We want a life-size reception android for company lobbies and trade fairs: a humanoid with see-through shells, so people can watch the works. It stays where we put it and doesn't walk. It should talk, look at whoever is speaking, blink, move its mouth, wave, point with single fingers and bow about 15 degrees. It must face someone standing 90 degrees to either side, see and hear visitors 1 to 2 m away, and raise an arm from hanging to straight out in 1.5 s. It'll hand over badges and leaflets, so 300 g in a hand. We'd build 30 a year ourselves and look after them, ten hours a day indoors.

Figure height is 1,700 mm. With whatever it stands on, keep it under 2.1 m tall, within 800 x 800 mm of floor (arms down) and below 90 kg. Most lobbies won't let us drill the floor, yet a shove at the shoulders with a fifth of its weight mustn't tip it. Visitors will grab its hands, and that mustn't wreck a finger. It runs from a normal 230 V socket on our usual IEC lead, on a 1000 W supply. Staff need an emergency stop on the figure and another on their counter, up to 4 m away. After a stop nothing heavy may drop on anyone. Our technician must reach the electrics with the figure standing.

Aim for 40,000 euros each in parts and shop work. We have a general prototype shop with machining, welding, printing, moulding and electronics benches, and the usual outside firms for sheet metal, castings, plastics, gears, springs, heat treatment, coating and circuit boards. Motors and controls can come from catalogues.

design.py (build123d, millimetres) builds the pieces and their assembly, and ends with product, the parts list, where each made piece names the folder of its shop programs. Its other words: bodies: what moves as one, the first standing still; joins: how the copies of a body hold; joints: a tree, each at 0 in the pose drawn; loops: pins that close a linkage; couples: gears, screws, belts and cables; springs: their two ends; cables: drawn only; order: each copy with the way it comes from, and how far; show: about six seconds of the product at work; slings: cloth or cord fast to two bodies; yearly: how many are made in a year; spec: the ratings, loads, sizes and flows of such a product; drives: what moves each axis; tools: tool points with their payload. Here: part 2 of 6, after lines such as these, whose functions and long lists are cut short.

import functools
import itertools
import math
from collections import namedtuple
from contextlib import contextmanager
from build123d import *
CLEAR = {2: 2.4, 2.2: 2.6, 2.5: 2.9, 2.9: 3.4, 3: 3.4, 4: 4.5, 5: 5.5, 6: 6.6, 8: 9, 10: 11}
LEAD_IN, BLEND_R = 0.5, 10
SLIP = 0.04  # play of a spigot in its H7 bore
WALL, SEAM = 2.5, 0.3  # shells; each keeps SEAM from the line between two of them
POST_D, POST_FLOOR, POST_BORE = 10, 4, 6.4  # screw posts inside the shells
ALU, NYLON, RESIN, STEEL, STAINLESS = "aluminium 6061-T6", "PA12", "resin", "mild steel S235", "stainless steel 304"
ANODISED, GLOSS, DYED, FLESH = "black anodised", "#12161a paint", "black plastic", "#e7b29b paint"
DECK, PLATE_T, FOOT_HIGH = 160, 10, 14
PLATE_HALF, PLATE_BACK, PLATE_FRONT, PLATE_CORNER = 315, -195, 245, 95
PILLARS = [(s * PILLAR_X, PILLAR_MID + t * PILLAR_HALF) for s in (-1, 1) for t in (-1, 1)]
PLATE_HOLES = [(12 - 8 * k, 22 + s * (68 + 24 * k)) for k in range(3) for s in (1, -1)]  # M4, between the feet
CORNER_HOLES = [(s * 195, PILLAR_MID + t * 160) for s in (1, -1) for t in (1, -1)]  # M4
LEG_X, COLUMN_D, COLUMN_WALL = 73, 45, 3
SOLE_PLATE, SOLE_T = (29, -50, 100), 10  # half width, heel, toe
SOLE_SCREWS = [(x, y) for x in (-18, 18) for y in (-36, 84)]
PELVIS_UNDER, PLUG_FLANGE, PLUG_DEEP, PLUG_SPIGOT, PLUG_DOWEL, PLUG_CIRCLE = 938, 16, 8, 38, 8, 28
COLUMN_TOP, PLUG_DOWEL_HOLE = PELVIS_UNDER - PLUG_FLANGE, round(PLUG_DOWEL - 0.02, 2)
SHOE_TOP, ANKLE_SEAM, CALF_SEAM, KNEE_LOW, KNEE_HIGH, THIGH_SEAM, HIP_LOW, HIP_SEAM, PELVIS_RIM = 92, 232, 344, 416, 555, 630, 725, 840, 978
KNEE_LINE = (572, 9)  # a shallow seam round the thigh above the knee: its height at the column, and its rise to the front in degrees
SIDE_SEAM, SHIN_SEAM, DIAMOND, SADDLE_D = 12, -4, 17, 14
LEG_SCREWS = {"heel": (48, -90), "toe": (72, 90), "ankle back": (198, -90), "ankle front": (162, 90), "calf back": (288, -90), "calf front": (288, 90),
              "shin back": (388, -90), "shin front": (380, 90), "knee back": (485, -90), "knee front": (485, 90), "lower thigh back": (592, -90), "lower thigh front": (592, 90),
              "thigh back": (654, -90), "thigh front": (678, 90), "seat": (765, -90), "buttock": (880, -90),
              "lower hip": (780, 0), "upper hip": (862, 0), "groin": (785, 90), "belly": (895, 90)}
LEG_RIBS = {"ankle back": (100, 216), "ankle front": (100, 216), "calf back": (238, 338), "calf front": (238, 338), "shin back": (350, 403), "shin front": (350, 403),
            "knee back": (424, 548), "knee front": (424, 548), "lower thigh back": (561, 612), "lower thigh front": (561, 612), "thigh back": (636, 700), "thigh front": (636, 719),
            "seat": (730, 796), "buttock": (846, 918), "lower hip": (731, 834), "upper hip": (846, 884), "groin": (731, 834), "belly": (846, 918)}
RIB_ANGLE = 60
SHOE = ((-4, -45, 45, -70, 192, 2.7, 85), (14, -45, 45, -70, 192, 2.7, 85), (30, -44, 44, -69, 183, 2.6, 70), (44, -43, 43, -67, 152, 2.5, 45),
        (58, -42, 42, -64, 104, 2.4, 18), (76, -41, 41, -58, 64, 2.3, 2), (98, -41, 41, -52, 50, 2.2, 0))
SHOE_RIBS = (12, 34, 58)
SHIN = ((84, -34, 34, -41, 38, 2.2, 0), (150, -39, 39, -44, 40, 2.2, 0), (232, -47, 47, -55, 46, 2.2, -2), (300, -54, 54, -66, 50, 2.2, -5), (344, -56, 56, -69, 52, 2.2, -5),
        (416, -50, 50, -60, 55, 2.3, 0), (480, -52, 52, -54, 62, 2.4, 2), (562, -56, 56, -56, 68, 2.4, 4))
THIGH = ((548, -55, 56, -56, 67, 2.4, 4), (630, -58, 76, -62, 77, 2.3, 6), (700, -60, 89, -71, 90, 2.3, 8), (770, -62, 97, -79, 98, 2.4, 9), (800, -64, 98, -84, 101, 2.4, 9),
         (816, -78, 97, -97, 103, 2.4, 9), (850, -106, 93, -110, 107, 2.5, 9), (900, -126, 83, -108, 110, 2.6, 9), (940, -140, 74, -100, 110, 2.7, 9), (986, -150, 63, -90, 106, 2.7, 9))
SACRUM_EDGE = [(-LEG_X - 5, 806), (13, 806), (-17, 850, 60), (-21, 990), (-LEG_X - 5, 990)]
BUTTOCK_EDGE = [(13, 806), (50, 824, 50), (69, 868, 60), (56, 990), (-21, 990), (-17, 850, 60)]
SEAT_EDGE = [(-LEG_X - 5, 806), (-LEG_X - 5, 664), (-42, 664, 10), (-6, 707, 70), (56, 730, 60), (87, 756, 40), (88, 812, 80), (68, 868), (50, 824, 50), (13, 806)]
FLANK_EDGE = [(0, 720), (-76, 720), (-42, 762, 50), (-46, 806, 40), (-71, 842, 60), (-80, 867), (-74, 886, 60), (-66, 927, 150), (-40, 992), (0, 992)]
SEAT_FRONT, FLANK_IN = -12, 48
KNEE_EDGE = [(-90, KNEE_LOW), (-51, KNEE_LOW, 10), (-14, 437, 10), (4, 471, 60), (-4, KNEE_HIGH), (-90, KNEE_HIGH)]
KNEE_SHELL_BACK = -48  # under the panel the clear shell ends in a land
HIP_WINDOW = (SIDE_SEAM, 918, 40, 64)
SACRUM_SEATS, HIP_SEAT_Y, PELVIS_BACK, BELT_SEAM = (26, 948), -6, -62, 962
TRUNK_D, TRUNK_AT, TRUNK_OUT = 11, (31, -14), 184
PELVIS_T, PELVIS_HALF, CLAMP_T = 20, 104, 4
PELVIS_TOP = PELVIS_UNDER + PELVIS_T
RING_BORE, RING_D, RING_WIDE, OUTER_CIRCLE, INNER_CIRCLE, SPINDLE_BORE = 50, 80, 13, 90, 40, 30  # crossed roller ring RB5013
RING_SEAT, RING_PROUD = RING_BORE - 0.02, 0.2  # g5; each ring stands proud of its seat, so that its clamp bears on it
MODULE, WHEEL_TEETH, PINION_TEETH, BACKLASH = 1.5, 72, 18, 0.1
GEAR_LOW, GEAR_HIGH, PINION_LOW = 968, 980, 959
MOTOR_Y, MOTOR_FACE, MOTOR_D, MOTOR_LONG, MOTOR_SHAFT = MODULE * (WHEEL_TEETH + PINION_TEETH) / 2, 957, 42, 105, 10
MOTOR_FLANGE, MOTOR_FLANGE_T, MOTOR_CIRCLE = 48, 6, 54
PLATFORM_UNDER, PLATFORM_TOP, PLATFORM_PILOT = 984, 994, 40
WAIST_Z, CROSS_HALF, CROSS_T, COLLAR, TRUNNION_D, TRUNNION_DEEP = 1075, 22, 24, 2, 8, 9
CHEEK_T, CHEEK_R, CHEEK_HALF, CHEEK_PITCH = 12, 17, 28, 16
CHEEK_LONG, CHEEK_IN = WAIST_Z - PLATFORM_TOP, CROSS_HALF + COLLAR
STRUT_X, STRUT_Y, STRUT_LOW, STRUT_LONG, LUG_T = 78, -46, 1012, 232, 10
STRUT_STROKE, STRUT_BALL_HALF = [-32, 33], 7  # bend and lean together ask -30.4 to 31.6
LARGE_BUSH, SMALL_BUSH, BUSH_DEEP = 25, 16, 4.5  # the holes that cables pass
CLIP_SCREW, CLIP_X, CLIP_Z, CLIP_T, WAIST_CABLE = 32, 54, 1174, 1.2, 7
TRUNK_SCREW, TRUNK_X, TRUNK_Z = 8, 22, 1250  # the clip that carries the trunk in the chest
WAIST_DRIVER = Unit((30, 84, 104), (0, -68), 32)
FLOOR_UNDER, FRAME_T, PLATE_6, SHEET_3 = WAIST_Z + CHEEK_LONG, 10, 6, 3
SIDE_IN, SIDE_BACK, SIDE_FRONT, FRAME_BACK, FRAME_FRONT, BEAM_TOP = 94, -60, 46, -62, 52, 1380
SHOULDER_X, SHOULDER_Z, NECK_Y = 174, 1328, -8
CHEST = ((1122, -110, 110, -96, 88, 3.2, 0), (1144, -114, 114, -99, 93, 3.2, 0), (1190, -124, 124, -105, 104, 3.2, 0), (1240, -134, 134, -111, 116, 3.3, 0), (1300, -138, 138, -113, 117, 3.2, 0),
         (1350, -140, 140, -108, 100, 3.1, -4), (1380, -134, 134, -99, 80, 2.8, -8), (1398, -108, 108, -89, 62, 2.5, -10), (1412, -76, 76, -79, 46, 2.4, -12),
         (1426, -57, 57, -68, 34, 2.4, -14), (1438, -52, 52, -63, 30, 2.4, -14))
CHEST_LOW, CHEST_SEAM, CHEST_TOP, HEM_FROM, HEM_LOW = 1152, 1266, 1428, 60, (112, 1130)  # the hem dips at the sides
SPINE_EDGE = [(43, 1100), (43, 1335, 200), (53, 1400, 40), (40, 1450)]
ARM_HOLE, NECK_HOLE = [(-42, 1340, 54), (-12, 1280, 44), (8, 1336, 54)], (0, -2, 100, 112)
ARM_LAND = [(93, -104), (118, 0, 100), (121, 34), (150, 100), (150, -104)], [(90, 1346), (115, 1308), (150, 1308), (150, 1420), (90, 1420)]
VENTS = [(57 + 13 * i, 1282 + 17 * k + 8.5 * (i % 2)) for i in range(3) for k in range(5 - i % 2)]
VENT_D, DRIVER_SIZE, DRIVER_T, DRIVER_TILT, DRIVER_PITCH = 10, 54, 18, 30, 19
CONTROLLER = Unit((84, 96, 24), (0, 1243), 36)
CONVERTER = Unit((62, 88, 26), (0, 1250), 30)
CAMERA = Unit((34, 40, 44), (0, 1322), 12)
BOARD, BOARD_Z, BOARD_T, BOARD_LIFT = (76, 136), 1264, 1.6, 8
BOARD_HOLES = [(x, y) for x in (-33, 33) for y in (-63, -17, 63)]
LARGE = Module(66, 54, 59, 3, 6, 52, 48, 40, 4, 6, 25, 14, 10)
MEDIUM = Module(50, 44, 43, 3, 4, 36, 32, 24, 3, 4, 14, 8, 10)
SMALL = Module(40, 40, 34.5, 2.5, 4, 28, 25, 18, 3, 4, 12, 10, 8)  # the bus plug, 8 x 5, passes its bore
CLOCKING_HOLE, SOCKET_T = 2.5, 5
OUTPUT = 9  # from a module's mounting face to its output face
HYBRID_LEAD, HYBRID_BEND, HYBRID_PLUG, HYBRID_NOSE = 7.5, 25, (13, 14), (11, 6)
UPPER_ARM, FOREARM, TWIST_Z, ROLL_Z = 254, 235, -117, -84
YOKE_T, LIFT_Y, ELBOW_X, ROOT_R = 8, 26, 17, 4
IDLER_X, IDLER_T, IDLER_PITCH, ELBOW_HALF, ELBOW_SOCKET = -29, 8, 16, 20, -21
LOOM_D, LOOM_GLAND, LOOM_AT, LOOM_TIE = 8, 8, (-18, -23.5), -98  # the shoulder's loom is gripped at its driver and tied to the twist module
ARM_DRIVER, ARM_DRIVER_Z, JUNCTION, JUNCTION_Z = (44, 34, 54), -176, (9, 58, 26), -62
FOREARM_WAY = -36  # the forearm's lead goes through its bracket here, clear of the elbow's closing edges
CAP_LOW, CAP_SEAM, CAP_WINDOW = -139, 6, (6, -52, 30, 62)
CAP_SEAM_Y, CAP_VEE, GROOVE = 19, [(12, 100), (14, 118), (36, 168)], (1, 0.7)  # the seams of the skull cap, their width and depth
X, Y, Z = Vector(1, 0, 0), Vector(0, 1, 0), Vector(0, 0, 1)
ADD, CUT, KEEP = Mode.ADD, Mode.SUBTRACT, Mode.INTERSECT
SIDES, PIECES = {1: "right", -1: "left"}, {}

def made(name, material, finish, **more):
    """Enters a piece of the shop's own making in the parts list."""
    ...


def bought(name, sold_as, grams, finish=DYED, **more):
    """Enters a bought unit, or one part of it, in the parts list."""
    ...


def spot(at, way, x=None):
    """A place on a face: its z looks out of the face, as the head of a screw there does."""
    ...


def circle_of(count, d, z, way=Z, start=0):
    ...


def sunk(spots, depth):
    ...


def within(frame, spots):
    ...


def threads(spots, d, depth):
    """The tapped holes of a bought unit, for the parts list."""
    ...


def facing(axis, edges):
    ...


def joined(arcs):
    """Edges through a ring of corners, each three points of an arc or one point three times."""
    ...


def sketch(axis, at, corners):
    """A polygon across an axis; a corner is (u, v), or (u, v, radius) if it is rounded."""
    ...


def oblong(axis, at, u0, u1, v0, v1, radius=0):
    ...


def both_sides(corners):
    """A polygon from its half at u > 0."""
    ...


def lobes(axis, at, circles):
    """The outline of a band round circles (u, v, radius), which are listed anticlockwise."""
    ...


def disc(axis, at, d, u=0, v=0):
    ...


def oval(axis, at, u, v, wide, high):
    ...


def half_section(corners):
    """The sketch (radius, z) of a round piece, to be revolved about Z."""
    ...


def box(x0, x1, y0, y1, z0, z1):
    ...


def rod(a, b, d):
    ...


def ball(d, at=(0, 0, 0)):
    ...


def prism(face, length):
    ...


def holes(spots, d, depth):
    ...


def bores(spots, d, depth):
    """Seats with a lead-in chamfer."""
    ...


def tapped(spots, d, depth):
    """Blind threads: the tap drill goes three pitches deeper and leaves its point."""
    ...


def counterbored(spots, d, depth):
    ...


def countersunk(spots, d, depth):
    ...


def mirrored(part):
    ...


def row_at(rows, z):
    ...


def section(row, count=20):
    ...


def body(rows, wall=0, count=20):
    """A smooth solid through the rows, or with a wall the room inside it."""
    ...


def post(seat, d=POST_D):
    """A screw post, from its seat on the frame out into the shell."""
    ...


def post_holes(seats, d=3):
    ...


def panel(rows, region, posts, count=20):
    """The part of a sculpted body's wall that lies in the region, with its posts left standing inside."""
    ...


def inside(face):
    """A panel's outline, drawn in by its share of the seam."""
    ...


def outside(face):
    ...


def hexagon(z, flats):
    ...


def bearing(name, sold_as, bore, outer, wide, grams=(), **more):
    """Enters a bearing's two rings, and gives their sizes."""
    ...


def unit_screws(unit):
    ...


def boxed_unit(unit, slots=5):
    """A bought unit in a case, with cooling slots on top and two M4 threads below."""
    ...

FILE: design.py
ANCHORS = [spot((*p, 0), Z) for p in PILLARS]
SOLE_BOLTS = [spot((side * LEG_X + x, y, -PLATE_T), -Z) for side in (1, -1) for x, y in SOLE_SCREWS]


@made("Base plate", STEEL, "#d4d4d8 paint")
def make_base_plate():
    with BuildPart() as plate:
        extrude(oblong(Z, -PLATE_T, -PLATE_HALF, PLATE_HALF, PLATE_BACK, PLATE_FRONT, PLATE_CORNER), amount=PLATE_T)
        countersunk(ANCHORS, 10, PLATE_T)
        countersunk(SOLE_BOLTS, 8, PLATE_T)
        holes([Pos(*p) for p in PLATE_HOLES + CORNER_HOLES], 4, PLATE_T)  # the first earths the plate, and through it the figure's frame
    return plate.part


# ---- Legs, drawn about the axis of the right column
# Sole, tube and plug are welded in a jig. All their holes are drilled after that, in one jig, so that the welds' pull is taken out.


def column_seat(name):
    z, angle = LEG_SCREWS[name]
    return Rot(0, 0, angle) * spot((COLUMN_D / 2, 0, z), X, Y)


@made("Sole plate", STAINLESS, "stainless steel")
def make_sole_plate():
    half, heel, toe = SOLE_PLATE
    with BuildPart() as sole:
        extrude(sketch(Z, 0, both_sides([(half, heel, 18), (half, toe, 10)])), amount=SOLE_T)
        holes([spot((*p, SOLE_T), Z) for p in SOLE_SCREWS], 8, SOLE_T)
        holes([spot((0, 0, SOLE_T), Z)], COLUMN_D + 0.4, SOLE_T)  # locates the tube, which stays open below
    return sole.part


@made("Leg column", STAINLESS, "stainless steel")
def make_leg_column():
    seats = [column_seat(name) for name in LEG_SCREWS]
    with BuildPart() as column:
        with BuildSketch():
            Circle(COLUMN_D / 2)
            Circle(COLUMN_D / 2 - COLUMN_WALL, mode=CUT)
        extrude(amount=COLUMN_TOP)
        holes(seats + [Rot(0, 0, 180) * column_seat(name) for name, (_, angle) in LEG_SCREWS.items() if angle == 0], 3, 2 * COLUMN_WALL)
    return column.part


PLUG_SCREWS = circle_of(4, PLUG_CIRCLE, 0, start=45)


@made("Column plug", STAINLESS, "stainless steel")
def make_column_plug():
    spigot, rim, low = PLUG_SPIGOT / 2, COLUMN_D / 2, -PLUG_FLANGE - PLUG_DEEP  # the spigot enters the tightest tube of the standard
    with BuildPart() as plug:
        revolve(half_section([(0, low), (spigot - 1, low), (spigot, low + 1), (spigot, -PLUG_FLANGE), (rim, -PLUG_FLANGE), (rim, -LEAD_IN), (rim - LEAD_IN, 0), (0, 0)]), Axis.Z)
        tapped(PLUG_SCREWS, 5, 11)
        holes([Pos()], PLUG_DOWEL_HOLE, -low)
    return plug.part


def cable_tie(core, at, d):
    """A tie round a tube or case, and round a cable that lies on it."""
    with BuildPart() as tie:
        for gap, mode in ((1.3, ADD), (0.05, CUT)):
            extrude(lobes(Z, 0, [(0, 0, core / 2 + gap), (*at, d / 2 + gap + 0.4)]), amount=4.8, mode=mode)
        extrude(oblong(Z, 0, -3, 3, core / 2 + 1, core / 2 + 6, 1), amount=4.8)
    return tie.part


@bought("Cord grip", "cable tie 4.8 x 250 as cord grip", 2, material="PA6")
def make_cord_grip():
    return cable_tie(COLUMN_D, TRUNK_AT, TRUNK_D)


def leg_post(name, diamond=False):
    """A post and its ribs, which saddle the column; some posts at the back of the leg are square and stand on a corner."""
    seat, (z, turn) = column_seat(name) * Pos(0, 0, -5), LEG_SCREWS[name]
    bar = box(-DIAMOND / 2, DIAMOND / 2, -DIAMOND / 2, DIAMOND / 2, 0, 150).moved(seat * Rot(0, 0, 45)) if diamond else post(seat, SADDLE_D)
    if name in LEG_RIBS:
        fan = sketch(Z, z - WALL / 2, [(0, 0), *((160, s * 160 * math.tan(math.radians(RIB_ANGLE / 2))) for s in SIDES)])
        bar = bar.fuse(*(rib.moved(Rot(0, 0, turn)) for rib in (box(1, 160, -WALL / 2, WALL / 2, *LEG_RIBS[name]), prism(fan, WALL)))).clean()
    return bar.cut(rod((0, 0, 0), (0, 0, 1000), COLUMN_D))


def level(low, high, y0=-200, y1=250):
    return box(SEAM - LEG_X, 200, y0, y1, low + SEAM, high - SEAM)


def bead(rows, z, region):
    """The flange round a seam, which stands a little proud of the shell."""
    row = row_at(rows, z - 3.5)
    outer, inner = (section([row[0], *(v + grow * s for v, s in zip(row[1:5], (-1, 1, -1, 1))), *row[5:]]) for grow in (1.4, -5))
    add(Solid.extrude(Face(outer, [inner]), Z * 2.8) & region)


def leg_shell(rows, name, region, diamond=False, seats=()):
    panel(rows, region, [leg_post(name, diamond), *(post(s) for s in seats)], 26 if rows is THIGH else 16)
    post_holes([column_seat(name), *seats])


def half_ring(rows, name, low, high, beads=(), diamond=False):
    """The back or the front half of a ring round the leg: each comes off by its own screw."""
    seam = SIDE_SEAM if rows is THIGH else SHIN_SEAM
    region = level(low, high, y1=seam - SEAM) if LEG_SCREWS[name][1] < 0 else level(low, high, y0=seam + SEAM)
    with BuildPart() as shell:
        leg_shell(rows, name, region, diamond)
        for z in beads:
            bead(rows, z, region)
        if low < KNEE_LINE[0] < high:
            wide, deep = GROOVE
            add(box(-120, 120, -120, 120, -wide / 2, wide / 2).moved(Pos(0, 0, KNEE_LINE[0]) * Rot(KNEE_LINE[1], 0, 0)).cut(body(rows, deep, 26)), mode=CUT)
    return shell.part


@made("Shoe heel", NYLON, "#141214 paint")
def make_shoe_heel():
    return half_ring(SHOE, "heel", -SEAM, SHOE_TOP, SHOE_RIBS)


@made("Shoe toe", NYLON, "#141214 paint")
def make_shoe_toe():
    return half_ring(SHOE, "toe", -SEAM, SHOE_TOP, SHOE_RIBS[:1])


@made("Ankle front shell", RESIN, "clear")
def make_ankle_front_shell():
    return half_ring(SHIN, "ankle front", SHOE_TOP, ANKLE_SEAM, [ANKLE_SEAM])


@made("Left ankle back shell", RESIN, "clear")
def make_left_ankle_back_shell():
    return half_ring(SHIN, "ankle back", SHOE_TOP, ANKLE_SEAM, [ANKLE_SEAM], diamond=True)


@made("Right ankle back shell", RESIN, "clear")
def make_right_ankle_back_shell():
    with BuildPart() as shell:
        add(make_left_ankle_back_shell())
        extrude(oblong(X, 22, TRUNK_AT[1] - 14, 20, TRUNK_OUT - 32, TRUNK_OUT + 34, 10), amount=40, mode=CUT)  # the trunk cable leaves here
    return shell.part


@made("Calf back shell", RESIN, "clear")
def make_calf_back_shell():
    return half_ring(SHIN, "calf back", ANKLE_SEAM, CALF_SEAM, [CALF_SEAM])


@made("Calf front shell", RESIN, "clear")
def make_calf_front_shell():
    return half_ring(SHIN, "calf front", ANKLE_SEAM, CALF_SEAM, [CALF_SEAM])


@made("Shin back shell", RESIN, "clear")
def make_shin_back_shell():
    return half_ring(SHIN, "shin back", CALF_SEAM, KNEE_LOW, diamond=True)


@made("Shin front shell", RESIN, "clear")
def make_shin_front_shell():
    return half_ring(SHIN, "shin front", CALF_SEAM, KNEE_LOW)


def knee_room(margin):
    """The room that the panel behind the knee is cut from, by its outline from the side."""
    return prism(margin(sketch(X, -80, KNEE_EDGE)), 160)


@made("Knee panel", NYLON, GLOSS)
def make_knee_panel():
    with BuildPart() as shell:
        leg_shell(SHIN, "knee back", knee_room(inside))
    return shell.part


@made("Knee shell", RESIN, "clear")
def make_knee_shell():
    with BuildPart() as shell:
        leg_shell(SHIN, "knee front", level(KNEE_LOW, KNEE_HIGH, KNEE_SHELL_BACK).cut(knee_room(outside)))
    return shell.part


def back_panel_room(edge, grown=False):
    """The room that a panel on the back of the hips is cut from."""
    back, side = sketch(Y, -150, edge), sketch(X, FLANK_IN, FLANK_EDGE)
    own, other, gap = (outside, inside, SEAM) if grown else (inside, outside, -SEAM)
    return prism(own(back), 150 + SEAT_FRONT + gap).cut(prism(other(side), 100))


def hip_window():
    return prism(oval(X, 30, *HIP_WINDOW), 100)


@made("Right lower thigh back shell", RESIN, "clear")
def make_right_lower_thigh_back_shell():
    return half_ring(THIGH, "lower thigh back", KNEE_HIGH, THIGH_SEAM, [THIGH_SEAM])


@made("Right lower thigh front shell", RESIN, "clear")
def make_right_lower_thigh_front_shell():
    return half_ring(THIGH, "lower thigh front", KNEE_HIGH, THIGH_SEAM, [THIGH_SEAM])


@made("Right thigh back shell", RESIN, "clear")
def make_right_thigh_back_shell():
    with BuildPart() as shell:
        leg_shell(THIGH, "thigh back", level(THIGH_SEAM, HIP_LOW, y1=SIDE_SEAM - SEAM).cut(back_panel_room(SEAT_EDGE, True)), diamond=True)
    return shell.part


@made("Right thigh front shell", RESIN, "clear")
def make_right_thigh_front_shell():
    with BuildPart() as shell:
        leg_shell(THIGH, "thigh front", level(THIGH_SEAM, HIP_LOW, y0=SIDE_SEAM + SEAM))
    return shell.part


@made("Right seat panel", NYLON, GLOSS)
def make_right_seat_panel():
    with BuildPart() as shell:
        leg_shell(THIGH, "seat", back_panel_room(SEAT_EDGE) & level(0, PELVIS_RIM))
    return shell.part


@made("Right buttock shell", RESIN, "clear")
def make_right_buttock_shell():
    with BuildPart() as shell:
        leg_shell(THIGH, "buttock", region := back_panel_room(BUTTOCK_EDGE) & level(0, PELVIS_RIM))
        bead(THIGH, BELT_SEAM, region)
    return shell.part


HIP_SEAT = spot((PELVIS_HALF - LEG_X, HIP_SEAT_Y, SACRUM_SEATS[1]), X)


def hip_side(low, high):
    """The outer side of the hip, between the side seam and the panels at the back, and the room for its posts."""
    side = prism(sketch(Z, low + SEAM, [(0, SEAT_FRONT + SEAM), (FLANK_IN, SEAT_FRONT + SEAM), (FLANK_IN, -150), (200, -150), (200, SIDE_SEAM - SEAM), (0, SIDE_SEAM - SEAM)]), high - low - 2 * SEAM)
    return side.cut(back_panel_room(SEAT_EDGE, True)).cut(back_panel_room(BUTTOCK_EDGE, True))


@made("Right lower hip shell", RESIN, "clear")  # the large shells come in sections that the printer holds
def make_right_lower_hip_shell():
    with BuildPart() as shell:
        leg_shell(THIGH, "lower hip", hip_side(HIP_LOW, HIP_SEAM))
    return shell.part


@made("Right upper hip shell", RESIN, "clear")
def make_right_upper_hip_shell():
    with BuildPart() as shell:
        leg_shell(THIGH, "upper hip", hip_side(HIP_SEAM, PELVIS_RIM), seats=[HIP_SEAT])
        add(hip_window(), mode=CUT)
    return shell.part


@made("Right groin shell", RESIN, "clear")
def make_right_groin_shell():
    with BuildPart() as shell:
        leg_shell(THIGH, "groin", level(HIP_LOW, HIP_SEAM, y0=SEAT_FRONT + SEAM).cut(box(0, 200, -50, SIDE_SEAM + SEAM, 0, 1000)))
    return shell.part


@made("Right belly shell", RESIN, "clear")
def make_right_belly_shell():
    with BuildPart() as shell:
        leg_shell(THIGH, "belly", level(HIP_SEAM, PELVIS_RIM, y0=SIDE_SEAM + SEAM))
        add(hip_window(), mode=CUT)
    return shell.part


def sacrum_seats(centre=0):
    return [spot((centre + s * SACRUM_SEATS[0], PELVIS_BACK, SACRUM_SEATS[1]), -Y) for s in (1, -1)]


@made("Sacrum panel", NYLON, GLOSS)
def make_sacrum_panel():
    seat = sacrum_seats(-LEG_X)[0]
    with BuildPart() as shell:
        panel(THIGH, region := back_panel_room(SACRUM_EDGE) & box(-LEG_X, 100, -200, 0, 0, PELVIS_RIM), [post(seat)], 26)
        bead(THIGH, BELT_SEAM, region)
        post_holes([seat])
        mirror(about=Plane.YZ.offset(-LEG_X))
    return shell.part


@made("Left lower thigh back shell", RESIN, "clear")
def make_left_lower_thigh_back_shell():
    return mirrored(make_right_lower_thigh_back_shell())


@made("Left lower thigh front shell", RESIN, "clear")
def make_left_lower_thigh_front_shell():
    return mirrored(make_right_lower_thigh_front_shell())


@made("Left thigh back shell", RESIN, "clear")
def make_left_thigh_back_shell():
    return mirrored(make_right_thigh_back_shell())


@made("Left thigh front shell", RESIN, "clear")
def make_left_thigh_front_shell():
    return mirrored(make_right_thigh_front_shell())


@made("Left seat panel", NYLON, GLOSS)
def make_left_seat_panel():
    return mirrored(make_right_seat_panel())


@made("Left buttock shell", RESIN, "clear")
def make_left_buttock_shell():
    return mirrored(make_right_buttock_shell())


@made("Left lower hip shell", RESIN, "clear")
def make_left_lower_hip_shell():
    return mirrored(make_right_lower_hip_shell())


@made("Left upper hip shell", RESIN, "clear")
def make_left_upper_hip_shell():
    return mirrored(make_right_upper_hip_shell())


@made("Left groin shell", RESIN, "clear")
def make_left_groin_shell():
    return mirrored(make_right_groin_shell())


@made("Left belly shell", RESIN, "clear")
def make_left_belly_shell():
    return mirrored(make_right_belly_shell())


# ---- Joint modules, and the seats that they need


def case_screws(m, z=0):
    return circle_of(m.count, m.circle, z, start=180 / m.count)


def output_screws(m, z=OUTPUT):
    return circle_of(m.out_count, m.out_circle, z, start=90 + 180 / m.out_count)


def module_case(m, sockets=None):
    r, pilot, room = m.d / 2, (m.pilot - SLIP) / 2, m.out / 2 + 0.3
    with BuildPart() as case:
        revolve(half_section([(m.bore / 2, -m.long), (r - 1.5, -m.long), (r, 1.5 - m.long), (r, 11 - m.long), (r - 0.6, 11.6 - m.long), (r, 12.2 - m.long), (r, 0), (pilot, 0),
                              (pilot, 2.6), (pilot - 0.4, 3), (room, 3), (room, -6), (m.bore / 2, -6)]), Axis.Z)
        holes(case_screws(m), m.screw, 8)
        for socket in [spot((0, s * 0.3 * m.d, -m.long), -Z, X) for s in SIDES] if sockets is None else sockets:  # keyed, in and out
            add(box(-m.socket / 2, m.socket / 2, -SOCKET_T / 2, SOCKET_T / 2, -3, 0).moved(socket), mode=CUT)
    return case.part


def module_output(m):
    spigot = (m.spigot - SLIP) / 2
    with BuildPart() as output:
        revolve(half_section([(m.bore / 2, -5.7), (m.out / 2, -5.7), (m.out / 2, OUTPUT), (spigot, OUTPUT), (spigot, OUTPUT + 2.6), (spigot - 0.4, OUTPUT + 3), (m.bore / 2, OUTPUT + 3)]), Axis.Z)
        extrude(disc(Z, OUTPUT, CLOCKING_HOLE - 0.1, 0, m.out_circle / 2), amount=3)  # clocking pin
        holes(output_screws(m), m.out_screw, 10)
    return output.part


def module_parts(name, sold_as, m, grams):
    bought(f"{name} case", sold_as, round(0.85 * grams), "black anodised", material=ALU, threads=threads(case_screws(m), m.screw, 8))
    bought(f"{name} output", sold_as, round(0.15 * grams), "steel", material="steel C45", threads=threads(output_screws(m), m.out_screw, 10))


def case_seat(m, mount):
    bores([mount * Rot(180, 0, 0)], m.pilot, PLATE_6)
    holes(within(mount, case_screws(m, PLATE_6)), CLEAR[m.screw], PLATE_6)


def output_seat(m, mount, thick=PLATE_6, play=0):
    bores([mount * spot((0, 0, OUTPUT), -Z)], m.spigot + play, thick)
    holes(within(mount, output_screws(m, OUTPUT + thick)), CLEAR[m.out_screw], thick)
    holes([mount * Pos(0, m.out_circle / 2, OUTPUT + thick)], CLOCKING_HOLE + play, thick)


module_parts("Shoulder module", "joint actuator 24 V 80 W, strain wave 100:1, crossed roller bearing, brake, two encoders, side socket", LARGE, 720)
module_parts("Twist module", "joint actuator 24 V 40 W, planetary 200:1, paired ball bearings, output encoder", MEDIUM, 330)
module_parts("Elbow module", "joint actuator 24 V 40 W with idler stub and side socket, planetary 200:1, output encoder", MEDIUM, 340)
module_parts("Small module", "RS-485 bus actuator 12 V 10 W, planetary 250:1, paired ball bearings, output encoder, 10 mm hollow shaft", SMALL, 150)


HYBRID_SOCKET = spot((-LARGE.d / 2, 0, -LIFT_Y), -X, Z)  # on the lift module it lies in line with the swing module's hollow shaft


def keyed_nose(play):
    d, deep = HYBRID_NOSE
    return rod((0, 0, -deep), (0, 0, 0), d + play).cut(box(d / 2 - 1 + play / 2, d, -d, d, -deep, 0))


def make_shoulder_module_case():
    with BuildPart() as case:
        add(module_case(LARGE, []))
        add(keyed_nose(0).moved(HYBRID_SOCKET), mode=CUT)
    return case.part


@bought("Hybrid plug", "keyed plastic push-pull plug 13 mm, 3 x 10 A and 10 signal poles, with cord grip for 7.5 mm", 5, material="PA6")
def make_hybrid_plug():
    d, long = HYBRID_PLUG
    with BuildPart() as plug:
        revolve(half_section([(0, 0), (d / 2, 0), (d / 2, long - 4), (HYBRID_LEAD / 2 + 1, long), (0, long)]), Axis.Z)
        add(keyed_nose(0.02))
    return plug.part


def make_shoulder_module_output():
    return module_output(LARGE)


def make_twist_module_case():
    return module_case(MEDIUM)


def make_twist_module_output():
    return module_output(MEDIUM)


def make_small_module_case():
    return module_case(SMALL)


def make_small_module_output():
    return module_output(SMALL)


# ---- Pelvis and waist

WAIST_BEARING = bearing("Waist bearing", "crossed roller bearing RB5013, 50 x 80 x 13", RING_BORE, RING_D, RING_WIDE, grams=(75, 195), finish="steel", material="bearing steel 100Cr6")
CROSS_BEARING = bearing("Cross bearing", "BEARING 608", TRUNNION_D, 22, 7)
RING_TOP = PELVIS_TOP + RING_PROUD
RING_UNDER = RING_TOP - RING_WIDE
SPINDLE_END = RING_UNDER + RING_PROUD
PELVIS_SCREWS = [Pos(s * LEG_X, 0, PELVIS_TOP) * p for s in SIDES for p in PLUG_SCREWS]
MOTOR_SCREWS = circle_of(4, MOTOR_CIRCLE, PELVIS_UNDER - MOTOR_FACE, -Z, 45)
SPINDLE_SCREWS = [spot((x, y, PLATFORM_UNDER), Z) for x in (-14, 14) for y in (-38, 38)]
GUARD_SCREWS, GUARD_WALL = [Pos(s * 56, 33, PELVIS_TOP) for s in SIDES], 2
MOTOR_AT = Pos(0, MOTOR_Y, MOTOR_FACE)
SET_SCREWS = {length: spot(way * (MOTOR_SHAFT / 2 + 5) + Z * (GEAR_LOW - 3.5), way) for length, way in ((6, X), (5, Y))}  # on the shaft's flat, and across it


@made("Pelvis plate", ALU, ANODISED)
def make_pelvis_plate():
    with BuildPart() as plate:
        extrude(sketch(Z, PELVIS_UNDER, both_sides([(48, PELVIS_BACK, 12), (PELVIS_HALF, -28, 20), (PELVIS_HALF, 28, 20), (40, 50, 20), (26, MOTOR_Y + 27, 20)])), amount=PELVIS_T)
        bores([Pos(0, 0, PELVIS_TOP)], RING_D, PELVIS_TOP - RING_UNDER)
        holes([Pos(0, 0, PELVIS_TOP)], RING_D - 10, PELVIS_T)
        tapped(circle_of(6, OUTER_CIRCLE, PELVIS_TOP), 4, 10)
        for s, play in ((1, 0.1), (-1, 1)):  # the right leg's dowel locates the plate; the left one only clocks it
            holes([Pos(s * LEG_X, 0, PELVIS_TOP)], PLUG_DOWEL + play, PELVIS_T)
        holes(PELVIS_SCREWS, 6, PELVIS_T)
        bores([spot((0, MOTOR_Y, PELVIS_UNDER), -Z)], MOTOR_D, PELVIS_T)  # the motor comes out below, with its pinion on
        tapped(within(MOTOR_AT, MOTOR_SCREWS), 4, 10)
        tapped([*sacrum_seats(), *GUARD_SCREWS, *(Pos(s * LEG_X) * spot((s * HIP_SEAT.position.X, HIP_SEAT_Y, HIP_SEAT.position.Z), X * s) for s in SIDES)], 3, 8)
    return plate.part


def clamp_ring(inner, outer, circle):
    with BuildPart() as ring:
        with BuildSketch():
            Circle(outer / 2)
            Circle(inner / 2, mode=CUT)
            with PolarLocations(circle / 2, 6):
                Circle(CLEAR[4] / 2, mode=CUT)
        extrude(amount=CLAMP_T)
    return ring.part


@made("Outer clamp ring", STAINLESS, "stainless steel")
def make_outer_clamp_ring():
    return clamp_ring(RING_D - 10, OUTER_CIRCLE + 13, OUTER_CIRCLE)


@made("Inner clamp ring", STAINLESS, "stainless steel")
def make_inner_clamp_ring():
    return clamp_ring(SPINDLE_BORE - 3, RING_BORE + 8, INNER_CIRCLE)


def pelvis_rim(z, wall):
    """The outline of the right hip at its rim, so far inside the shells' outer face, laid at a height."""
    _, *edges, full, widest = row_at(THIGH, PELVIS_RIM)
    return Face(section([z, *(v + wall * s for v, s in zip(edges, (1, -1, 1, -1))), full, widest])).moved(Pos(LEG_X))


@made("Gear guard", NYLON, DYED)
def make_gear_guard():
    """Its deck closes the pelvis 3.3 under the turning platform, so that no finger gets between them; the deck's skirt backs the hip shells."""
    wheel, pinion, high = MODULE * (WHEEL_TEETH + 4) / 2, MOTOR_D / 2 + 1, GEAR_HIGH + 1 - PELVIS_TOP
    deck, skirt = PELVIS_RIM + 0.2, 6
    with BuildPart() as guard:
        extrude(pelvis_rim(deck - skirt, WALL + 1), amount=skirt, dir=Z)
        extrude(pelvis_rim(deck - skirt, 2 * WALL + 1), amount=skirt, dir=Z, mode=CUT)
        extrude(pelvis_rim(deck, 0), amount=WALL, dir=Z)
        split(bisect_by=Plane.YZ)
        mirror(about=Plane.YZ)
        holes(sunk(GUARD_SCREWS, PELVIS_TOP - deck - WALL), POST_BORE, WALL)  # lets the screws through
        extrude(lobes(Z, PELVIS_TOP, [(0, 0, wheel + GUARD_WALL), (0, MOTOR_Y, pinion + GUARD_WALL)]), amount=high + GUARD_WALL)
        for seat in GUARD_SCREWS:
            x, y, z = seat.position
            extrude(lobes(Z, z, [(x, y, 4.5), (0.8 * x, 0.8 * y, 7)]), amount=POST_FLOOR)
        extrude(lobes(Z, PELVIS_TOP, [(0, 0, wheel), (0, MOTOR_Y, pinion)]), amount=high, mode=CUT)
        holes([Pos(0, 0, PLATFORM_UNDER)], 2 * wheel - 12, PLATFORM_UNDER - GEAR_HIGH)
        holes(sunk(GUARD_SCREWS, -POST_FLOOR), CLEAR[3], POST_FLOOR)
    return guard.part


@bought("Cable bush", "nylon snap bush 27 mm, as grommet", 2, material="PA6")
def make_cable_bush():
    r = (SPINDLE_BORE - 3) / 2 - 0.1
    with BuildPart() as bush:
        revolve(half_section([(r - 1.2, -1.5), (r + 2, -1.5), (r + 2, 0), (r, 0), (r, CLAMP_T), (r + 0.6, CLAMP_T), (r - 0.2, CLAMP_T + 2.5), (r - 1.2, CLAMP_T + 2.5)]), Axis.Z)
    return bush.part

def push_in_bush(hole):
    """A nylon liner with two barbed ribs and a flared mouth."""
    rib, core, bore = hole / 2 + 0.04, hole / 2 - 0.3, hole / 2 - 1.6
    ribs = [corner for z in (-BUSH_DEEP, -BUSH_DEEP / 2) for corner in ((core, z), (rib, z + 0.8), (rib, z + 1.8), (core, z + 1.8))]
    with BuildPart() as bush:
        revolve(half_section([(bore, -BUSH_DEEP), *ribs, (core, 0), (hole / 2 + 2, 0), (hole / 2 + 2, 1.5), (bore + 1.2, 1.5), (bore, 0)]), Axis.Z)
    return bush.part


@bought("Large bush", "ribbed nylon push-in bush 25 mm, as grommet", 1, material="PA6")
def make_large_bush():
    return push_in_bush(LARGE_BUSH)


@bought("Small bush", "ribbed nylon push-in bush 16 mm, as grommet", 0.6, material="PA6")
def make_small_bush():
    return push_in_bush(SMALL_BUSH)


def p_clip(d, screw, centre):
    r = d / 2 + CLIP_T
    with BuildPart() as clip:
        extrude(oblong(Z, 0, screw - 5, centre, -5, 5, 1), amount=2 * CLIP_T)
        extrude(disc(Y, -5, 2 * r - 0.1, centre, r), amount=10)
        holes([spot((centre, 5, r), Y)], d + 0.1, 10)
        holes([Pos(screw, 0, 2 * CLIP_T)], CLEAR[3], 2 * CLIP_T)
    return clip.part


@bought("Cable clip", "nylon P-clip 7 mm, as cord grip", 1.2, material="PA6")
def make_cable_clip():
    return p_clip(WAIST_CABLE, CLIP_SCREW, CLIP_X)


@bought("Trunk clip", "nylon P-clip 11 mm, as cord grip", 1, material="PA6")
def make_trunk_clip():
    return p_clip(TRUNK_D, TRUNK_SCREW, TRUNK_X)


def spur_gear(teeth, z):
    """The sketch of a 20 degree involute gear, with a tooth on +x."""
    pitch, angle = MODULE * teeth / 2, math.radians(20)
    base, root, tip = pitch * math.cos(angle), pitch - 1.25 * MODULE, pitch + MODULE
    involute = lambda a: math.tan(a) - a
    half = lambda r: (math.pi * MODULE / 2 - BACKLASH) / (2 * pitch) + involute(angle) - involute(math.acos(min(base / r, 1)))
    polar = lambda r, a: Vector(r * math.cos(a), r * math.sin(a), z)
    arcs, low = [], max(base, root + 0.2)
    for k in range(teeth):
        middle, flank = math.tau * k / teeth, (low, (low + tip) / 2, tip)
        arcs += [(polar(root, middle - half(low)),) * 3, tuple(polar(r, middle - half(r)) for r in flank),
                 tuple(polar(r, middle + half(r)) for r in flank[::-1]), (polar(root, middle + half(low)),) * 3]
    return facing(Z, joined(arcs))


SPINDLE_SECTION = [(SPINDLE_BORE / 2, SPINDLE_END), (RING_BORE / 2 - LEAD_IN, SPINDLE_END), (RING_SEAT / 2, SPINDLE_END + LEAD_IN), (RING_SEAT / 2, RING_TOP), (RING_BORE / 2 + 4, RING_TOP),
                   (RING_BORE / 2 + 4, GEAR_LOW - 1), (RING_BORE / 2 + 5, GEAR_LOW), (49, GEAR_LOW), (49, GEAR_HIGH), (48, GEAR_HIGH + 1), (48, PLATFORM_UNDER),
                   ((PLATFORM_PILOT - SLIP) / 2, PLATFORM_UNDER), ((PLATFORM_PILOT - SLIP) / 2, PLATFORM_UNDER + 4 - LEAD_IN),
                   ((PLATFORM_PILOT - SLIP) / 2 - LEAD_IN, PLATFORM_UNDER + 4), (SPINDLE_BORE / 2, PLATFORM_UNDER + 4)]


@made("Waist spindle", "steel C45", "blackened steel")
def make_waist_spindle():
    with BuildPart() as spindle:
        extrude(spur_gear(WHEEL_TEETH, GEAR_LOW), amount=GEAR_HIGH - GEAR_LOW)
        holes([Pos(0, 0, GEAR_HIGH)], 80, GEAR_HIGH - GEAR_LOW)
        revolve(half_section(SPINDLE_SECTION), Axis.Z)
        tapped(circle_of(6, INNER_CIRCLE, SPINDLE_END, -Z), 4, 8)
        tapped(SPINDLE_SCREWS, 5, 8)
    return spindle.part


@made("Waist pinion", "steel C45", "blackened steel")
def make_waist_pinion():
    with BuildPart() as pinion:
        extrude(spur_gear(PINION_TEETH, GEAR_LOW), amount=GEAR_HIGH - GEAR_LOW)
        revolve(half_section([(0, PINION_LOW), (10.5, PINION_LOW), (10.5, GEAR_LOW - 0.8), (11.3, GEAR_LOW), (0, GEAR_LOW)]), Axis.Z)
        bores([spot((0, 0, PINION_LOW), -Z)], MOTOR_SHAFT, GEAR_HIGH - PINION_LOW)
        holes(sunk(SET_SCREWS.values(), -1), 4, 8)
    return pinion.part


WAIST_MOTOR = "flanged brushless gear motor 24 V 100 W, planetary 50:1, multi-turn absolute encoder"


@bought("Waist motor case", WAIST_MOTOR, 780, "black anodised", material=ALU)
def make_waist_motor_case():
    r, half = (MOTOR_D - SLIP) / 2, MOTOR_FLANGE / 2
    with BuildPart() as case:
        revolve(half_section([(0, -MOTOR_LONG), (r - 3, -MOTOR_LONG), (r - 3, 10 - MOTOR_LONG), (r, 10 - MOTOR_LONG), (r, -50), (r - 1, -49), (r, -48),
                              (r, -LEAD_IN), (r - LEAD_IN, 0), (5.2, 0), (5.2, -12), (0, -12)]), Axis.Z)
        extrude(oblong(Z, PELVIS_UNDER - MOTOR_FLANGE_T - MOTOR_FACE, -half, half, -half, half, 4), amount=MOTOR_FLANGE_T)
        holes(sunk(MOTOR_SCREWS, -MOTOR_FLANGE_T), CLEAR[4], MOTOR_FLANGE_T)
    return case.part


@bought("Waist motor shaft", WAIST_MOTOR, 24, "steel", material="steel C45")
def make_waist_motor_shaft():
    top = GEAR_HIGH - MOTOR_FACE
    with BuildPart() as shaft:
        extrude(disc(Z, -11.8, MOTOR_SHAFT - 0.02), amount=top + 11.8)
        add(box(MOTOR_SHAFT / 2 - 1, 6, -6, 6, 2, top), mode=CUT)
    return shaft.part


CHEEK_SCREWS = [spot((x, -CHEEK_LONG, CHEEK_T / 2), -Y) for x in (-CHEEK_PITCH, CHEEK_PITCH)]
LOWER_CHEEKS = [spot((s * CHEEK_IN, 0, WAIST_Z), X * s, Y * s) for s in SIDES]
UPPER_CHEEKS = [spot((0, s * CHEEK_IN, WAIST_Z), Y * s, X * s) for s in SIDES]
LUG_SCREWS = [spot((LUG_T / 2, y, 0), -Z) for y in (-9, 9)]
# Each strut stands between two lugs, on a bolt in double shear
LUG_GAP = SIDE_IN - STRUT_X
LUGS = [Pos(s * STRUT_X + t * LUG_GAP, STRUT_Y, PLATFORM_TOP) * Rot(0, 0, 90 - 90 * t) for s in SIDES for t in SIDES]
WAIST_DRIVER_AT = Pos(*WAIST_DRIVER.at, PLATFORM_TOP) * Rot(0, 0, 90)


def through_frame(places, screws):
    """The far side of a frame plate, for screws that go into what stands on it."""
    return [place * s * Pos(0, 0, FRAME_T) for place in places for s in screws]


@made("Waist platform", ALU, ANODISED)
def make_waist_platform():
    with BuildPart() as platform:
        extrude(sketch(Z, PLATFORM_UNDER, both_sides([(62, -86, 20), (SIDE_IN + LUG_T + 2, -64, 8), (SIDE_IN + LUG_T + 2, 10, 30), (58, 86, 30)])), amount=FRAME_T)
        bores([spot((0, 0, PLATFORM_UNDER), -Z)], PLATFORM_PILOT, FRAME_T)
        holes(sunk(SPINDLE_SCREWS, -FRAME_T), CLEAR[5], FRAME_T)
        counterbored(through_frame(LOWER_CHEEKS, CHEEK_SCREWS), 5, FRAME_T)
        counterbored(through_frame(LUGS, LUG_SCREWS) + through_frame([WAIST_DRIVER_AT], unit_screws(WAIST_DRIVER)), 4, FRAME_T)
    return platform.part


@made("Waist cheek", ALU, ANODISED)
def make_waist_cheek():
    with BuildPart() as cheek:
        extrude(lobes(Z, 0, [(0, 0, CHEEK_R), (3 - CHEEK_HALF, 3 - CHEEK_LONG, 3), (CHEEK_HALF - 3, 3 - CHEEK_LONG, 3)]), amount=CHEEK_T)
        bores([spot((0, 0, 0), -Z)], CROSS_BEARING["outer"][1], CROSS_BEARING["outer"][2])
        holes([Pos(0, 0, CHEEK_T), Pos(0, -44, CHEEK_T)], 18, CHEEK_T)
        tapped(CHEEK_SCREWS, 5, 13)
    return cheek.part


TRUNNIONS = [Rot(0, 0, a) * spot((CROSS_HALF, 0, 0), X) for a in (0, 180, 90, 270)]


@made("Waist cross", ALU, "aluminium")
def make_waist_cross():
    with BuildPart() as cross:
        extrude(oblong(Z, -CROSS_T / 2, -CROSS_HALF, CROSS_HALF, -CROSS_HALF, CROSS_HALF, 8), amount=CROSS_T)
        holes([Pos(0, 0, CROSS_T / 2)], LARGE_BUSH, CROSS_T)
        holes(TRUNNIONS, TRUNNION_D, CROSS_HALF - 5)
    return cross.part


@made("Trunnion", STAINLESS, "stainless steel")
def make_trunnion():
    r, tight, end = TRUNNION_D / 2, TRUNNION_D / 2 + 0.02, COLLAR + CROSS_BEARING["inner"][2]
    with BuildPart() as pin:
        revolve(half_section([(0, -TRUNNION_DEEP), (tight - LEAD_IN, -TRUNNION_DEEP), (tight, LEAD_IN - TRUNNION_DEEP), (tight, 0), (5.5, 0), (5.5, COLLAR), (r + 0.003, COLLAR),
                              (r + 0.003, end - LEAD_IN), (r - LEAD_IN, end), (0, end)]), Axis.Z)
    return pin.part


@made("Strut lug", ALU, ANODISED)
def make_strut_lug():
    high = STRUT_LOW - PLATFORM_TOP
    with BuildPart() as lug:
        extrude(sketch(X, 0, both_sides([(16, 0), (14, high + 9, 9)])), amount=LUG_T)
        holes([spot((LUG_T, 0, high), X)], CLEAR[6], LUG_T)
        tapped(LUG_SCREWS, 4, 8)
    return lug.part


STRUT = "screw actuator 24 V 80 W 750 N (1100 N peak), 45 mm/s, stroke 65, self-locking lead screw, with absolute stroke sensor, limit switches and rod ends"


def strut_eye(z):
    extrude(disc(X, -3.5, 20, 0, z), amount=7)
    add(ball(14.1, (0, 0, z)), mode=CUT)


@bought("Strut case", STRUT, 720, "black anodised", material=ALU)
def make_strut_case():
    with BuildPart() as case:
        extrude(oblong(Z, 8, -3.5, 3.5, -6, 6), amount=9)
        strut_eye(0)
        extrude(lobes(Z, 17, [(0, 0, 17), (0, 38, 18)]), amount=26)
        extrude(disc(Z, 43, 30), amount=122)
        extrude(disc(Z, 43, 34, 0, 38), amount=56)
        holes([Pos(0, 0, 165)], 12.2, 100)
    return case.part


@bought("Strut rod", STRUT, 110, "steel", material="steel C45")
def make_strut_rod():
    with BuildPart() as ram:
        extrude(disc(Z, 100, 12), amount=STRUT_LONG - 116)
        extrude(oblong(Z, STRUT_LONG - 16, -3.5, 3.5, -4.5, 4.5), amount=8)
        strut_eye(STRUT_LONG)
    return ram.part


def rod_end_ball(d, bore, collar, below, above):
    with BuildPart() as sphere:
        add(ball(d))
        extrude(disc(Z, -below, collar), amount=below + above)
        add(box(-d, d, -d, d, above, d), mode=CUT)
        holes([Pos(0, 0, above)], bore, below + above)
    return sphere.part


@bought("Strut ball", STRUT, 12, "steel", material="steel C45")
def make_strut_ball():
    return rod_end_ball(14, 6.1, 10, STRUT_BALL_HALF, STRUT_BALL_HALF)


@bought("Strut spacer", "conical spacer for rod ends M6, 10 to 16 x 9", 7, "zinc steel", material="steel C45")
def make_strut_spacer():
    foot = -LUG_GAP
    with BuildPart() as spacer:
        revolve(half_section([(3.05, foot), (8, foot), (8, foot + 2), (5, -STRUT_BALL_HALF), (3.05, -STRUT_BALL_HALF)]), Axis.Z)
    return spacer.part


@bought("Waist driver", "three-axis brushless servo driver 24 V 3 x 8 A, CAN", 380, threads=threads(unit_screws(WAIST_DRIVER), 4, 8))
def make_waist_driver():
    with BuildPart() as driver:
        add(boxed_unit(WAIST_DRIVER))
        with Locations((-WAIST_DRIVER.size[0] / 2, 0, WAIST_DRIVER.size[2] / 2)), GridLocations(1, 9, 1, 8):
            Box(8, 5, 80, mode=CUT)
    return driver.part


# ---- Chest frame

FLOOR_MID, BEAM_MID = FLOOR_UNDER + FRAME_T / 2, BEAM_TOP - FRAME_T / 2
SIDE_SCREWS = {FLOOR_MID: (-6, 32), BEAM_MID: (-30, 30)}
SWING_MOUNT = spot((SIDE_IN, 0, SHOULDER_Z), X, Z)
NECK_MOUNT = Pos(0, NECK_Y, BEAM_TOP - PLATE_6) * Rot(0, 0, -90)
SIDE_MID = SIDE_IN + PLATE_6 / 2
DRIVER_AT = spot((SIDE_MID, SIDE_BACK, SHOULDER_Z), -Y, X)
DRIVER_SEATS = [DRIVER_AT * Pos(0, v, 0) for v in (-DRIVER_PITCH, DRIVER_PITCH)]
BEAM_SEAT, TOP_SEATS = spot((61, FRAME_BACK, BEAM_MID), -Y), {s: spot((SIDE_MID, s * 14, BEAM_TOP), Z) for s in SIDES}
CHEST_SEATS = {"lower back": [spot((SIDE_MID, SIDE_BACK, z), -Y) for z in (1231, 1256)], "upper back": [spot((SIDE_MID, SIDE_BACK, 1273), -Y), BEAM_SEAT, TOP_SEATS[-1]],
               "lower breast": [spot((SIDE_MID, SIDE_FRONT, z), Y) for z in (1180, 1240)], "upper breast": [*(spot((SIDE_MID, SIDE_FRONT, z), Y) for z in (1276, 1364)), TOP_SEATS[1]]}
SPINE_FACE, FRONT_FACE = spot((0, FRAME_BACK - SHEET_3, 0), -Y, X), spot((0, FRAME_FRONT + SHEET_3, 0), Y, -X)
COVER_SEATS = [Pos(0, z, 0) for z in (1180, 1356)]
PANEL_SCREWS = [Pos(x, z, 0) for x in (-26, 26) for z in (FLOOR_MID, BEAM_MID)]
BOARD_SEATS = [Pos(x, BOARD_Z + y, 0) for x, y in BOARD_HOLES]
CLIP_SEATS = [Pos(s * CLIP_SCREW, CLIP_Z, 0) for s in SIDES]
TRUNK_CLIP_AT = spot((0, FRAME_FRONT, TRUNK_Z), -Y, X)
CONVERTER_AT = SPINE_FACE * Pos(*CONVERTER.at, -SHEET_3) * Rot(0, 180, 0)
NECK_WAYS = [Pos(s * 44, -34, BEAM_TOP) for s in SIDES]


def side_screws(z, x=SIDE_IN):
    return [spot((x, y, z), X) for y in SIDE_SCREWS[z]]


def edge_threads(z):
    """The threads in the edges of the chest's floor and beam."""
    tapped([spot((s * SIDE_IN, y, z), X * s) for s in SIDES for y in SIDE_SCREWS[z]], 4, 12)
    tapped([face * s * Pos(0, 0, -SHEET_3) for face in (SPINE_FACE, FRONT_FACE) for s in PANEL_SCREWS if s.position.Y == z], 3, 9)


def unit_holes(place, unit, thick):
    return [place * s * Pos(0, 0, thick) for s in unit_screws(unit)]


@made("Chest floor", ALU, ANODISED)
def make_chest_floor():
    with BuildPart() as floor:
        extrude(sketch(Z, FLOOR_UNDER, both_sides([(42, FRAME_BACK, 6), (46, -16, 10), (SIDE_IN, -16), (SIDE_IN, SIDE_FRONT - 2), (60, FRAME_FRONT, 20)])), amount=FRAME_T)
        holes([Pos(0, 0, FLOOR_UNDER + FRAME_T)], LARGE_BUSH, FRAME_T)
        holes([Pos(s * 60, 14, FLOOR_UNDER + FRAME_T) for s in SIDES], 30, FRAME_T)
        counterbored(through_frame(UPPER_CHEEKS, CHEEK_SCREWS), 5, FRAME_T)
        edge_threads(FLOOR_MID)
    return floor.part


@made("Chest side", ALU, ANODISED)
def make_chest_side():
    with BuildPart() as side:
        extrude(sketch(X, SIDE_IN, [(-16, FLOOR_UNDER), (SIDE_FRONT, FLOOR_UNDER, 3), (SIDE_FRONT, BEAM_TOP, 8), (-44, BEAM_TOP, 8), (SIDE_BACK, 1360, 8), (SIDE_BACK, 1223, 4), (-16, 1223, 12)]), amount=PLATE_6)
        case_seat(LARGE, SWING_MOUNT)
        extrude(oblong(X, SIDE_IN, -2, 28, 1186, 1278, 14), amount=PLATE_6, mode=CUT)
        holes([s for z in SIDE_SCREWS for s in side_screws(z, SIDE_IN + PLATE_6)], CLEAR[4], PLATE_6)
        holes([spot((SIDE_IN + PLATE_6, STRUT_Y, STRUT_LOW + STRUT_LONG), X)], CLEAR[6], PLATE_6)
        tapped([*DRIVER_SEATS, *(seat for seats in CHEST_SEATS.values() for seat in seats if seat is not BEAM_SEAT)], 3, 8)
        bores([SWING_MOUNT * Pos(0, 0, PLATE_6)], LARGE.pilot, 1)  # the plate serves either side
    return side.part


@made("Shoulder beam", ALU, ANODISED)
def make_shoulder_beam():
    back = BEAM_SEAT.position
    with BuildPart() as beam:
        extrude(sketch(Z, BEAM_TOP - FRAME_T, both_sides([(72, FRAME_BACK, 6), (SIDE_IN, -42), (SIDE_IN, 40), (50, FRAME_FRONT, 20)])), amount=FRAME_T)
        holes([NECK_MOUNT], SMALL.d + 2, FRAME_T - PLATE_6)
        case_seat(SMALL, NECK_MOUNT)
        holes(NECK_WAYS, SMALL_BUSH, FRAME_T)
        edge_threads(BEAM_MID)
        tapped([spot((s * back.X, back.Y, back.Z), -Y) for s in SIDES], 3, 8)
    return beam.part


def chest_panel(half):
    """A plate between floor and beam, drawn on its outer face."""
    extrude(oblong(Z, -SHEET_3, -half, half, FLOOR_UNDER, BEAM_TOP, 5), amount=SHEET_3)
    holes(PANEL_SCREWS, CLEAR[3], SHEET_3)
    holes(COVER_SEATS, 3, SHEET_3)


@made("Spine plate", ALU, ANODISED)
def make_spine_plate():
    with BuildPart() as plate:
        chest_panel(40)
        holes([*BOARD_SEATS, *CLIP_SEATS], 3, SHEET_3)
        holes(within(SPINE_FACE.inverse(), unit_holes(CONVERTER_AT, CONVERTER, SHEET_3)), CLEAR[4], SHEET_3)
    return plate.part


@made("Front plate", ALU, ANODISED)
def make_front_plate():
    with BuildPart() as plate:
        chest_panel(44)
        holes([Pos(-TRUNK_SCREW, TRUNK_Z)], 3, SHEET_3)
        for unit in (CONTROLLER, CAMERA):
            holes(unit_holes(Pos(*unit.at, 0), unit, SHEET_3), CLEAR[4], SHEET_3)
    return plate.part


@bought("Motion controller", "motion controller 24 V 8 W with Gigabit Ethernet, CAN, four RS-485 ports, USB host that streams cameras and microphones, and 100 ms watchdog", 260, threads=threads(unit_screws(CONTROLLER), 4, 8))
def make_motion_controller():
    return boxed_unit(CONTROLLER)


@bought("Converter", "DC converter 24 V to 12 V 8 A and 6 V 10 A, both short-circuit proof", 320, "aluminium", threads=threads(unit_screws(CONVERTER), 4, 8))
def make_converter():
    return boxed_unit(CONVERTER, 8)


@bought("Chest camera", "USB colour camera 5 V 2 W, 1 to 2.5 m", 70, threads=threads(unit_screws(CAMERA), 4, 8))
def make_chest_camera():
    wide, long, high = CAMERA.size
    with BuildPart() as camera:
        extrude(oblong(Z, 0, -wide / 2, wide / 2, -long / 2, long / 2, 3), amount=high - 14)
        extrude(disc(Z, high - 14, 16), amount=14)
        holes(unit_screws(CAMERA), 4, 8)
    return camera.part


@bought("Shoulder driver", "two-axis brushless servo driver 24 V 2 x 8 A with brake outputs, CAN, and a cord grip for the outgoing loom", 130, "#1a1416 plastic")
def make_shoulder_driver():
    half = DRIVER_SIZE / 2
    with BuildPart() as driver:
        extrude(oblong(Z, 0, -half, half, -half, half, 2), amount=DRIVER_T)
        extrude(disc(X, half, LOOM_D + 6, 0, DRIVER_T / 2), amount=LOOM_GLAND)
        holes([Rot(0, 0, a + s * DRIVER_TILT) * Pos(0, DRIVER_PITCH, DRIVER_T) for a in (0, 180) for s in SIDES], CLEAR[3], DRIVER_T)
    return driver.part


@bought("Board spacer", "hexagon spacer M3 x 8, male and female", 2, "brass", material="brass C360",
        threads=[{"male": True, "d": 3, "pitch": 0.5, "from": (0, 0, 0), "to": (0, 0, -SHEET_3)}, *threads([Pos(0, 0, BOARD_LIFT)], 3, 6)])
def make_board_spacer():
    with BuildPart() as spacer:
        extrude(hexagon(0, 5.5), amount=BOARD_LIFT)
        extrude(disc(Z, -SHEET_3, 3), amount=SHEET_3)
        holes([Pos(0, 0, BOARD_LIFT)], 3, 6)
    return spacer.part


@made("Distribution board", "FR4", "green plastic")
def make_distribution_board():
    with BuildPart() as board:
        with BuildSketch():
            Rectangle(*BOARD)
            with Locations(*BOARD_HOLES):
                Circle(1.6, mode=CUT)
        extrude(amount=BOARD_T)
    return board.part


# ---- Chest shells


def chest_shell(region, seats):
    panel(CHEST, region, [post(s) for s in seats], 26)
    extrude(oval(Z, 1385, *NECK_HOLE), amount=60, mode=CUT)
    post_holes(seats)


def flank(name, low, high, way):
    """A clear panel beside the spine cover (way -1) or the breast cover (way 1)."""
    hem = [(HEM_FROM, low + SEAM, 80), HEM_LOW, (200, HEM_LOW[1])] if low == CHEST_LOW else [(200, low + SEAM)]
    room = prism(sketch(Y, -200, [(0, low + SEAM), *hem, (200, high - SEAM), (0, high - SEAM)]), 400) & box(0, 200, way * SEAM, way * 200, 0, high)
    room = room.cut(prism(outside(sketch(Y, -210, both_sides(SPINE_EDGE))), 420))
    feet = [box(-5.5, 5.5, -5.5, 5.5, 0, 14).moved(s) for s in CHEST_SEATS[name]]
    land = prism(sketch(Z, CHEST_SEAM, ARM_LAND[0]), 200) & prism(sketch(Y, -200, ARM_LAND[1]), 400)
    chest_shell(room.cut(prism(lobes(X, 92, ARM_HOLE), 120).cut(*feet)).cut(land), CHEST_SEATS[name])


@made("Right lower back shell", RESIN, "clear")
def make_right_lower_back_shell():
    with BuildPart() as shell:
        flank("lower back", CHEST_LOW, CHEST_SEAM, -1)
    return shell.part


@made("Right upper back shell", RESIN, "clear")
def make_right_upper_back_shell():
    with BuildPart() as shell:
        flank("upper back", CHEST_SEAM, CHEST_TOP, -1)
        add([prism(hexagon(0, VENT_D).moved(spot((x, -70, z), -Y, Z)), 60) for x, z in VENTS], mode=CUT)
    return shell.part


@made("Right lower breast shell", RESIN, "clear")
def make_right_lower_breast_shell():
    with BuildPart() as shell:
        flank("lower breast", CHEST_LOW, CHEST_SEAM, 1)
    return shell.part


@made("Right upper breast shell", RESIN, "clear")
def make_right_upper_breast_shell():
    with BuildPart() as shell:
        flank("upper breast", CHEST_SEAM, CHEST_TOP, 1)
    return shell.part


def middle_strip(face, way):
    chest_shell(prism(inside(sketch(Y, -210, both_sides(SPINE_EDGE))), 420) & box(-60, 60, way * 20, way * 200, CHEST_LOW, CHEST_TOP), within(face, COVER_SEATS))


@made("Spine cover", NYLON, GLOSS)
def make_spine_cover():
    with BuildPart() as cover:
        middle_strip(SPINE_FACE, -1)
    return cover.part


@made("Breast cover", NYLON, GLOSS)
def make_breast_cover():
    with BuildPart() as cover:
        middle_strip(FRONT_FACE, 1)
        holes([FRONT_FACE * Pos(*CAMERA.at, 80)], 20, 60)
    return cover.part


@made("Left lower back shell", RESIN, "clear")
def make_left_lower_back_shell():
    return mirrored(make_right_lower_back_shell())


@made("Left upper back shell", RESIN, "clear")
def make_left_upper_back_shell():
    return mirrored(make_right_upper_back_shell())


@made("Left lower breast shell", RESIN, "clear")
def make_left_lower_breast_shell():
    return mirrored(make_right_lower_breast_shell())


@made("Left upper breast shell", RESIN, "clear")
def make_left_upper_breast_shell():
    return mirrored(make_right_upper_breast_shell())


# ---- Shoulder, upper arm and elbow

LIFT_MOUNT, TWIST_MOUNT = spot((0, LIFT_Y, 0), Y, X), spot((0, 0, TWIST_Z), -Z, X)
ELBOW_MOUNT, ROLL_MOUNT = spot((ELBOW_X, 0, 0), X, Y), spot((0, 0, ROLL_Z), -Z, X)
TWIST_TURNED = TWIST_MOUNT * Rot(0, 0, 90)  # the clocking pin lies on the elbow bracket's plane of symmetry
ELBOW_BEARING = bearing("Elbow bearing", "BEARING 6901", 12, 24, 6)
ARM_FACE, FOREARM_FACE = LIFT_Y + OUTPUT, ELBOW_X + OUTPUT
CAP_SEATS = {"front": [spot((0, ARM_FACE + PLATE_6, z), Y) for z in (-66, -100)], "back": [spot((0, ARM_FACE, -50), -Y), spot((0, -28, TWIST_Z - PLATE_6 / 2), -Y)]}
CAP_STRAPS, SLEEVE_STRAPS = [spot((34, CAP_SEAM, z), X, Y) for z in (-97, -119)], [spot((28.5, 0, 72), X, Y)]
ARM_DRIVER_SCREWS = [spot((ELBOW_X, 0, ARM_DRIVER_Z + v), X) for v in (-16, 16)]
IDLER_SCREWS = [spot((IDLER_X, y, ROLL_Z - PLATE_6 / 2), -X) for y in (-IDLER_PITCH, IDLER_PITCH)]
JUNCTION_SCREWS = [spot((FOREARM_FACE + PLATE_6, 0, JUNCTION_Z + v), X) for v in (-7, 7)]
FOREARM_BUSH = spot((FOREARM_FACE + PLATE_6, 0, FOREARM_WAY), X)
PLUG_SEATS = [spot((FOREARM_FACE + PLATE_6 + 4, y, JUNCTION_Z), X, Y) for y in (-19, 19)]


def angle(axis, at, corner, long, short):
    """The section of an L with a rounded root: its outer corner, then the reach and the thickness of each leg."""
    (u, v), (reach_u, thick_v), (reach_v, thick_u) = corner, long, short
    return sketch(axis, at, [(u, v), (u + reach_u, v), (u + reach_u, v + thick_v), (u + thick_u, v + thick_v, ROOT_R), (u + thick_u, v + reach_v), (u, v + reach_v)])
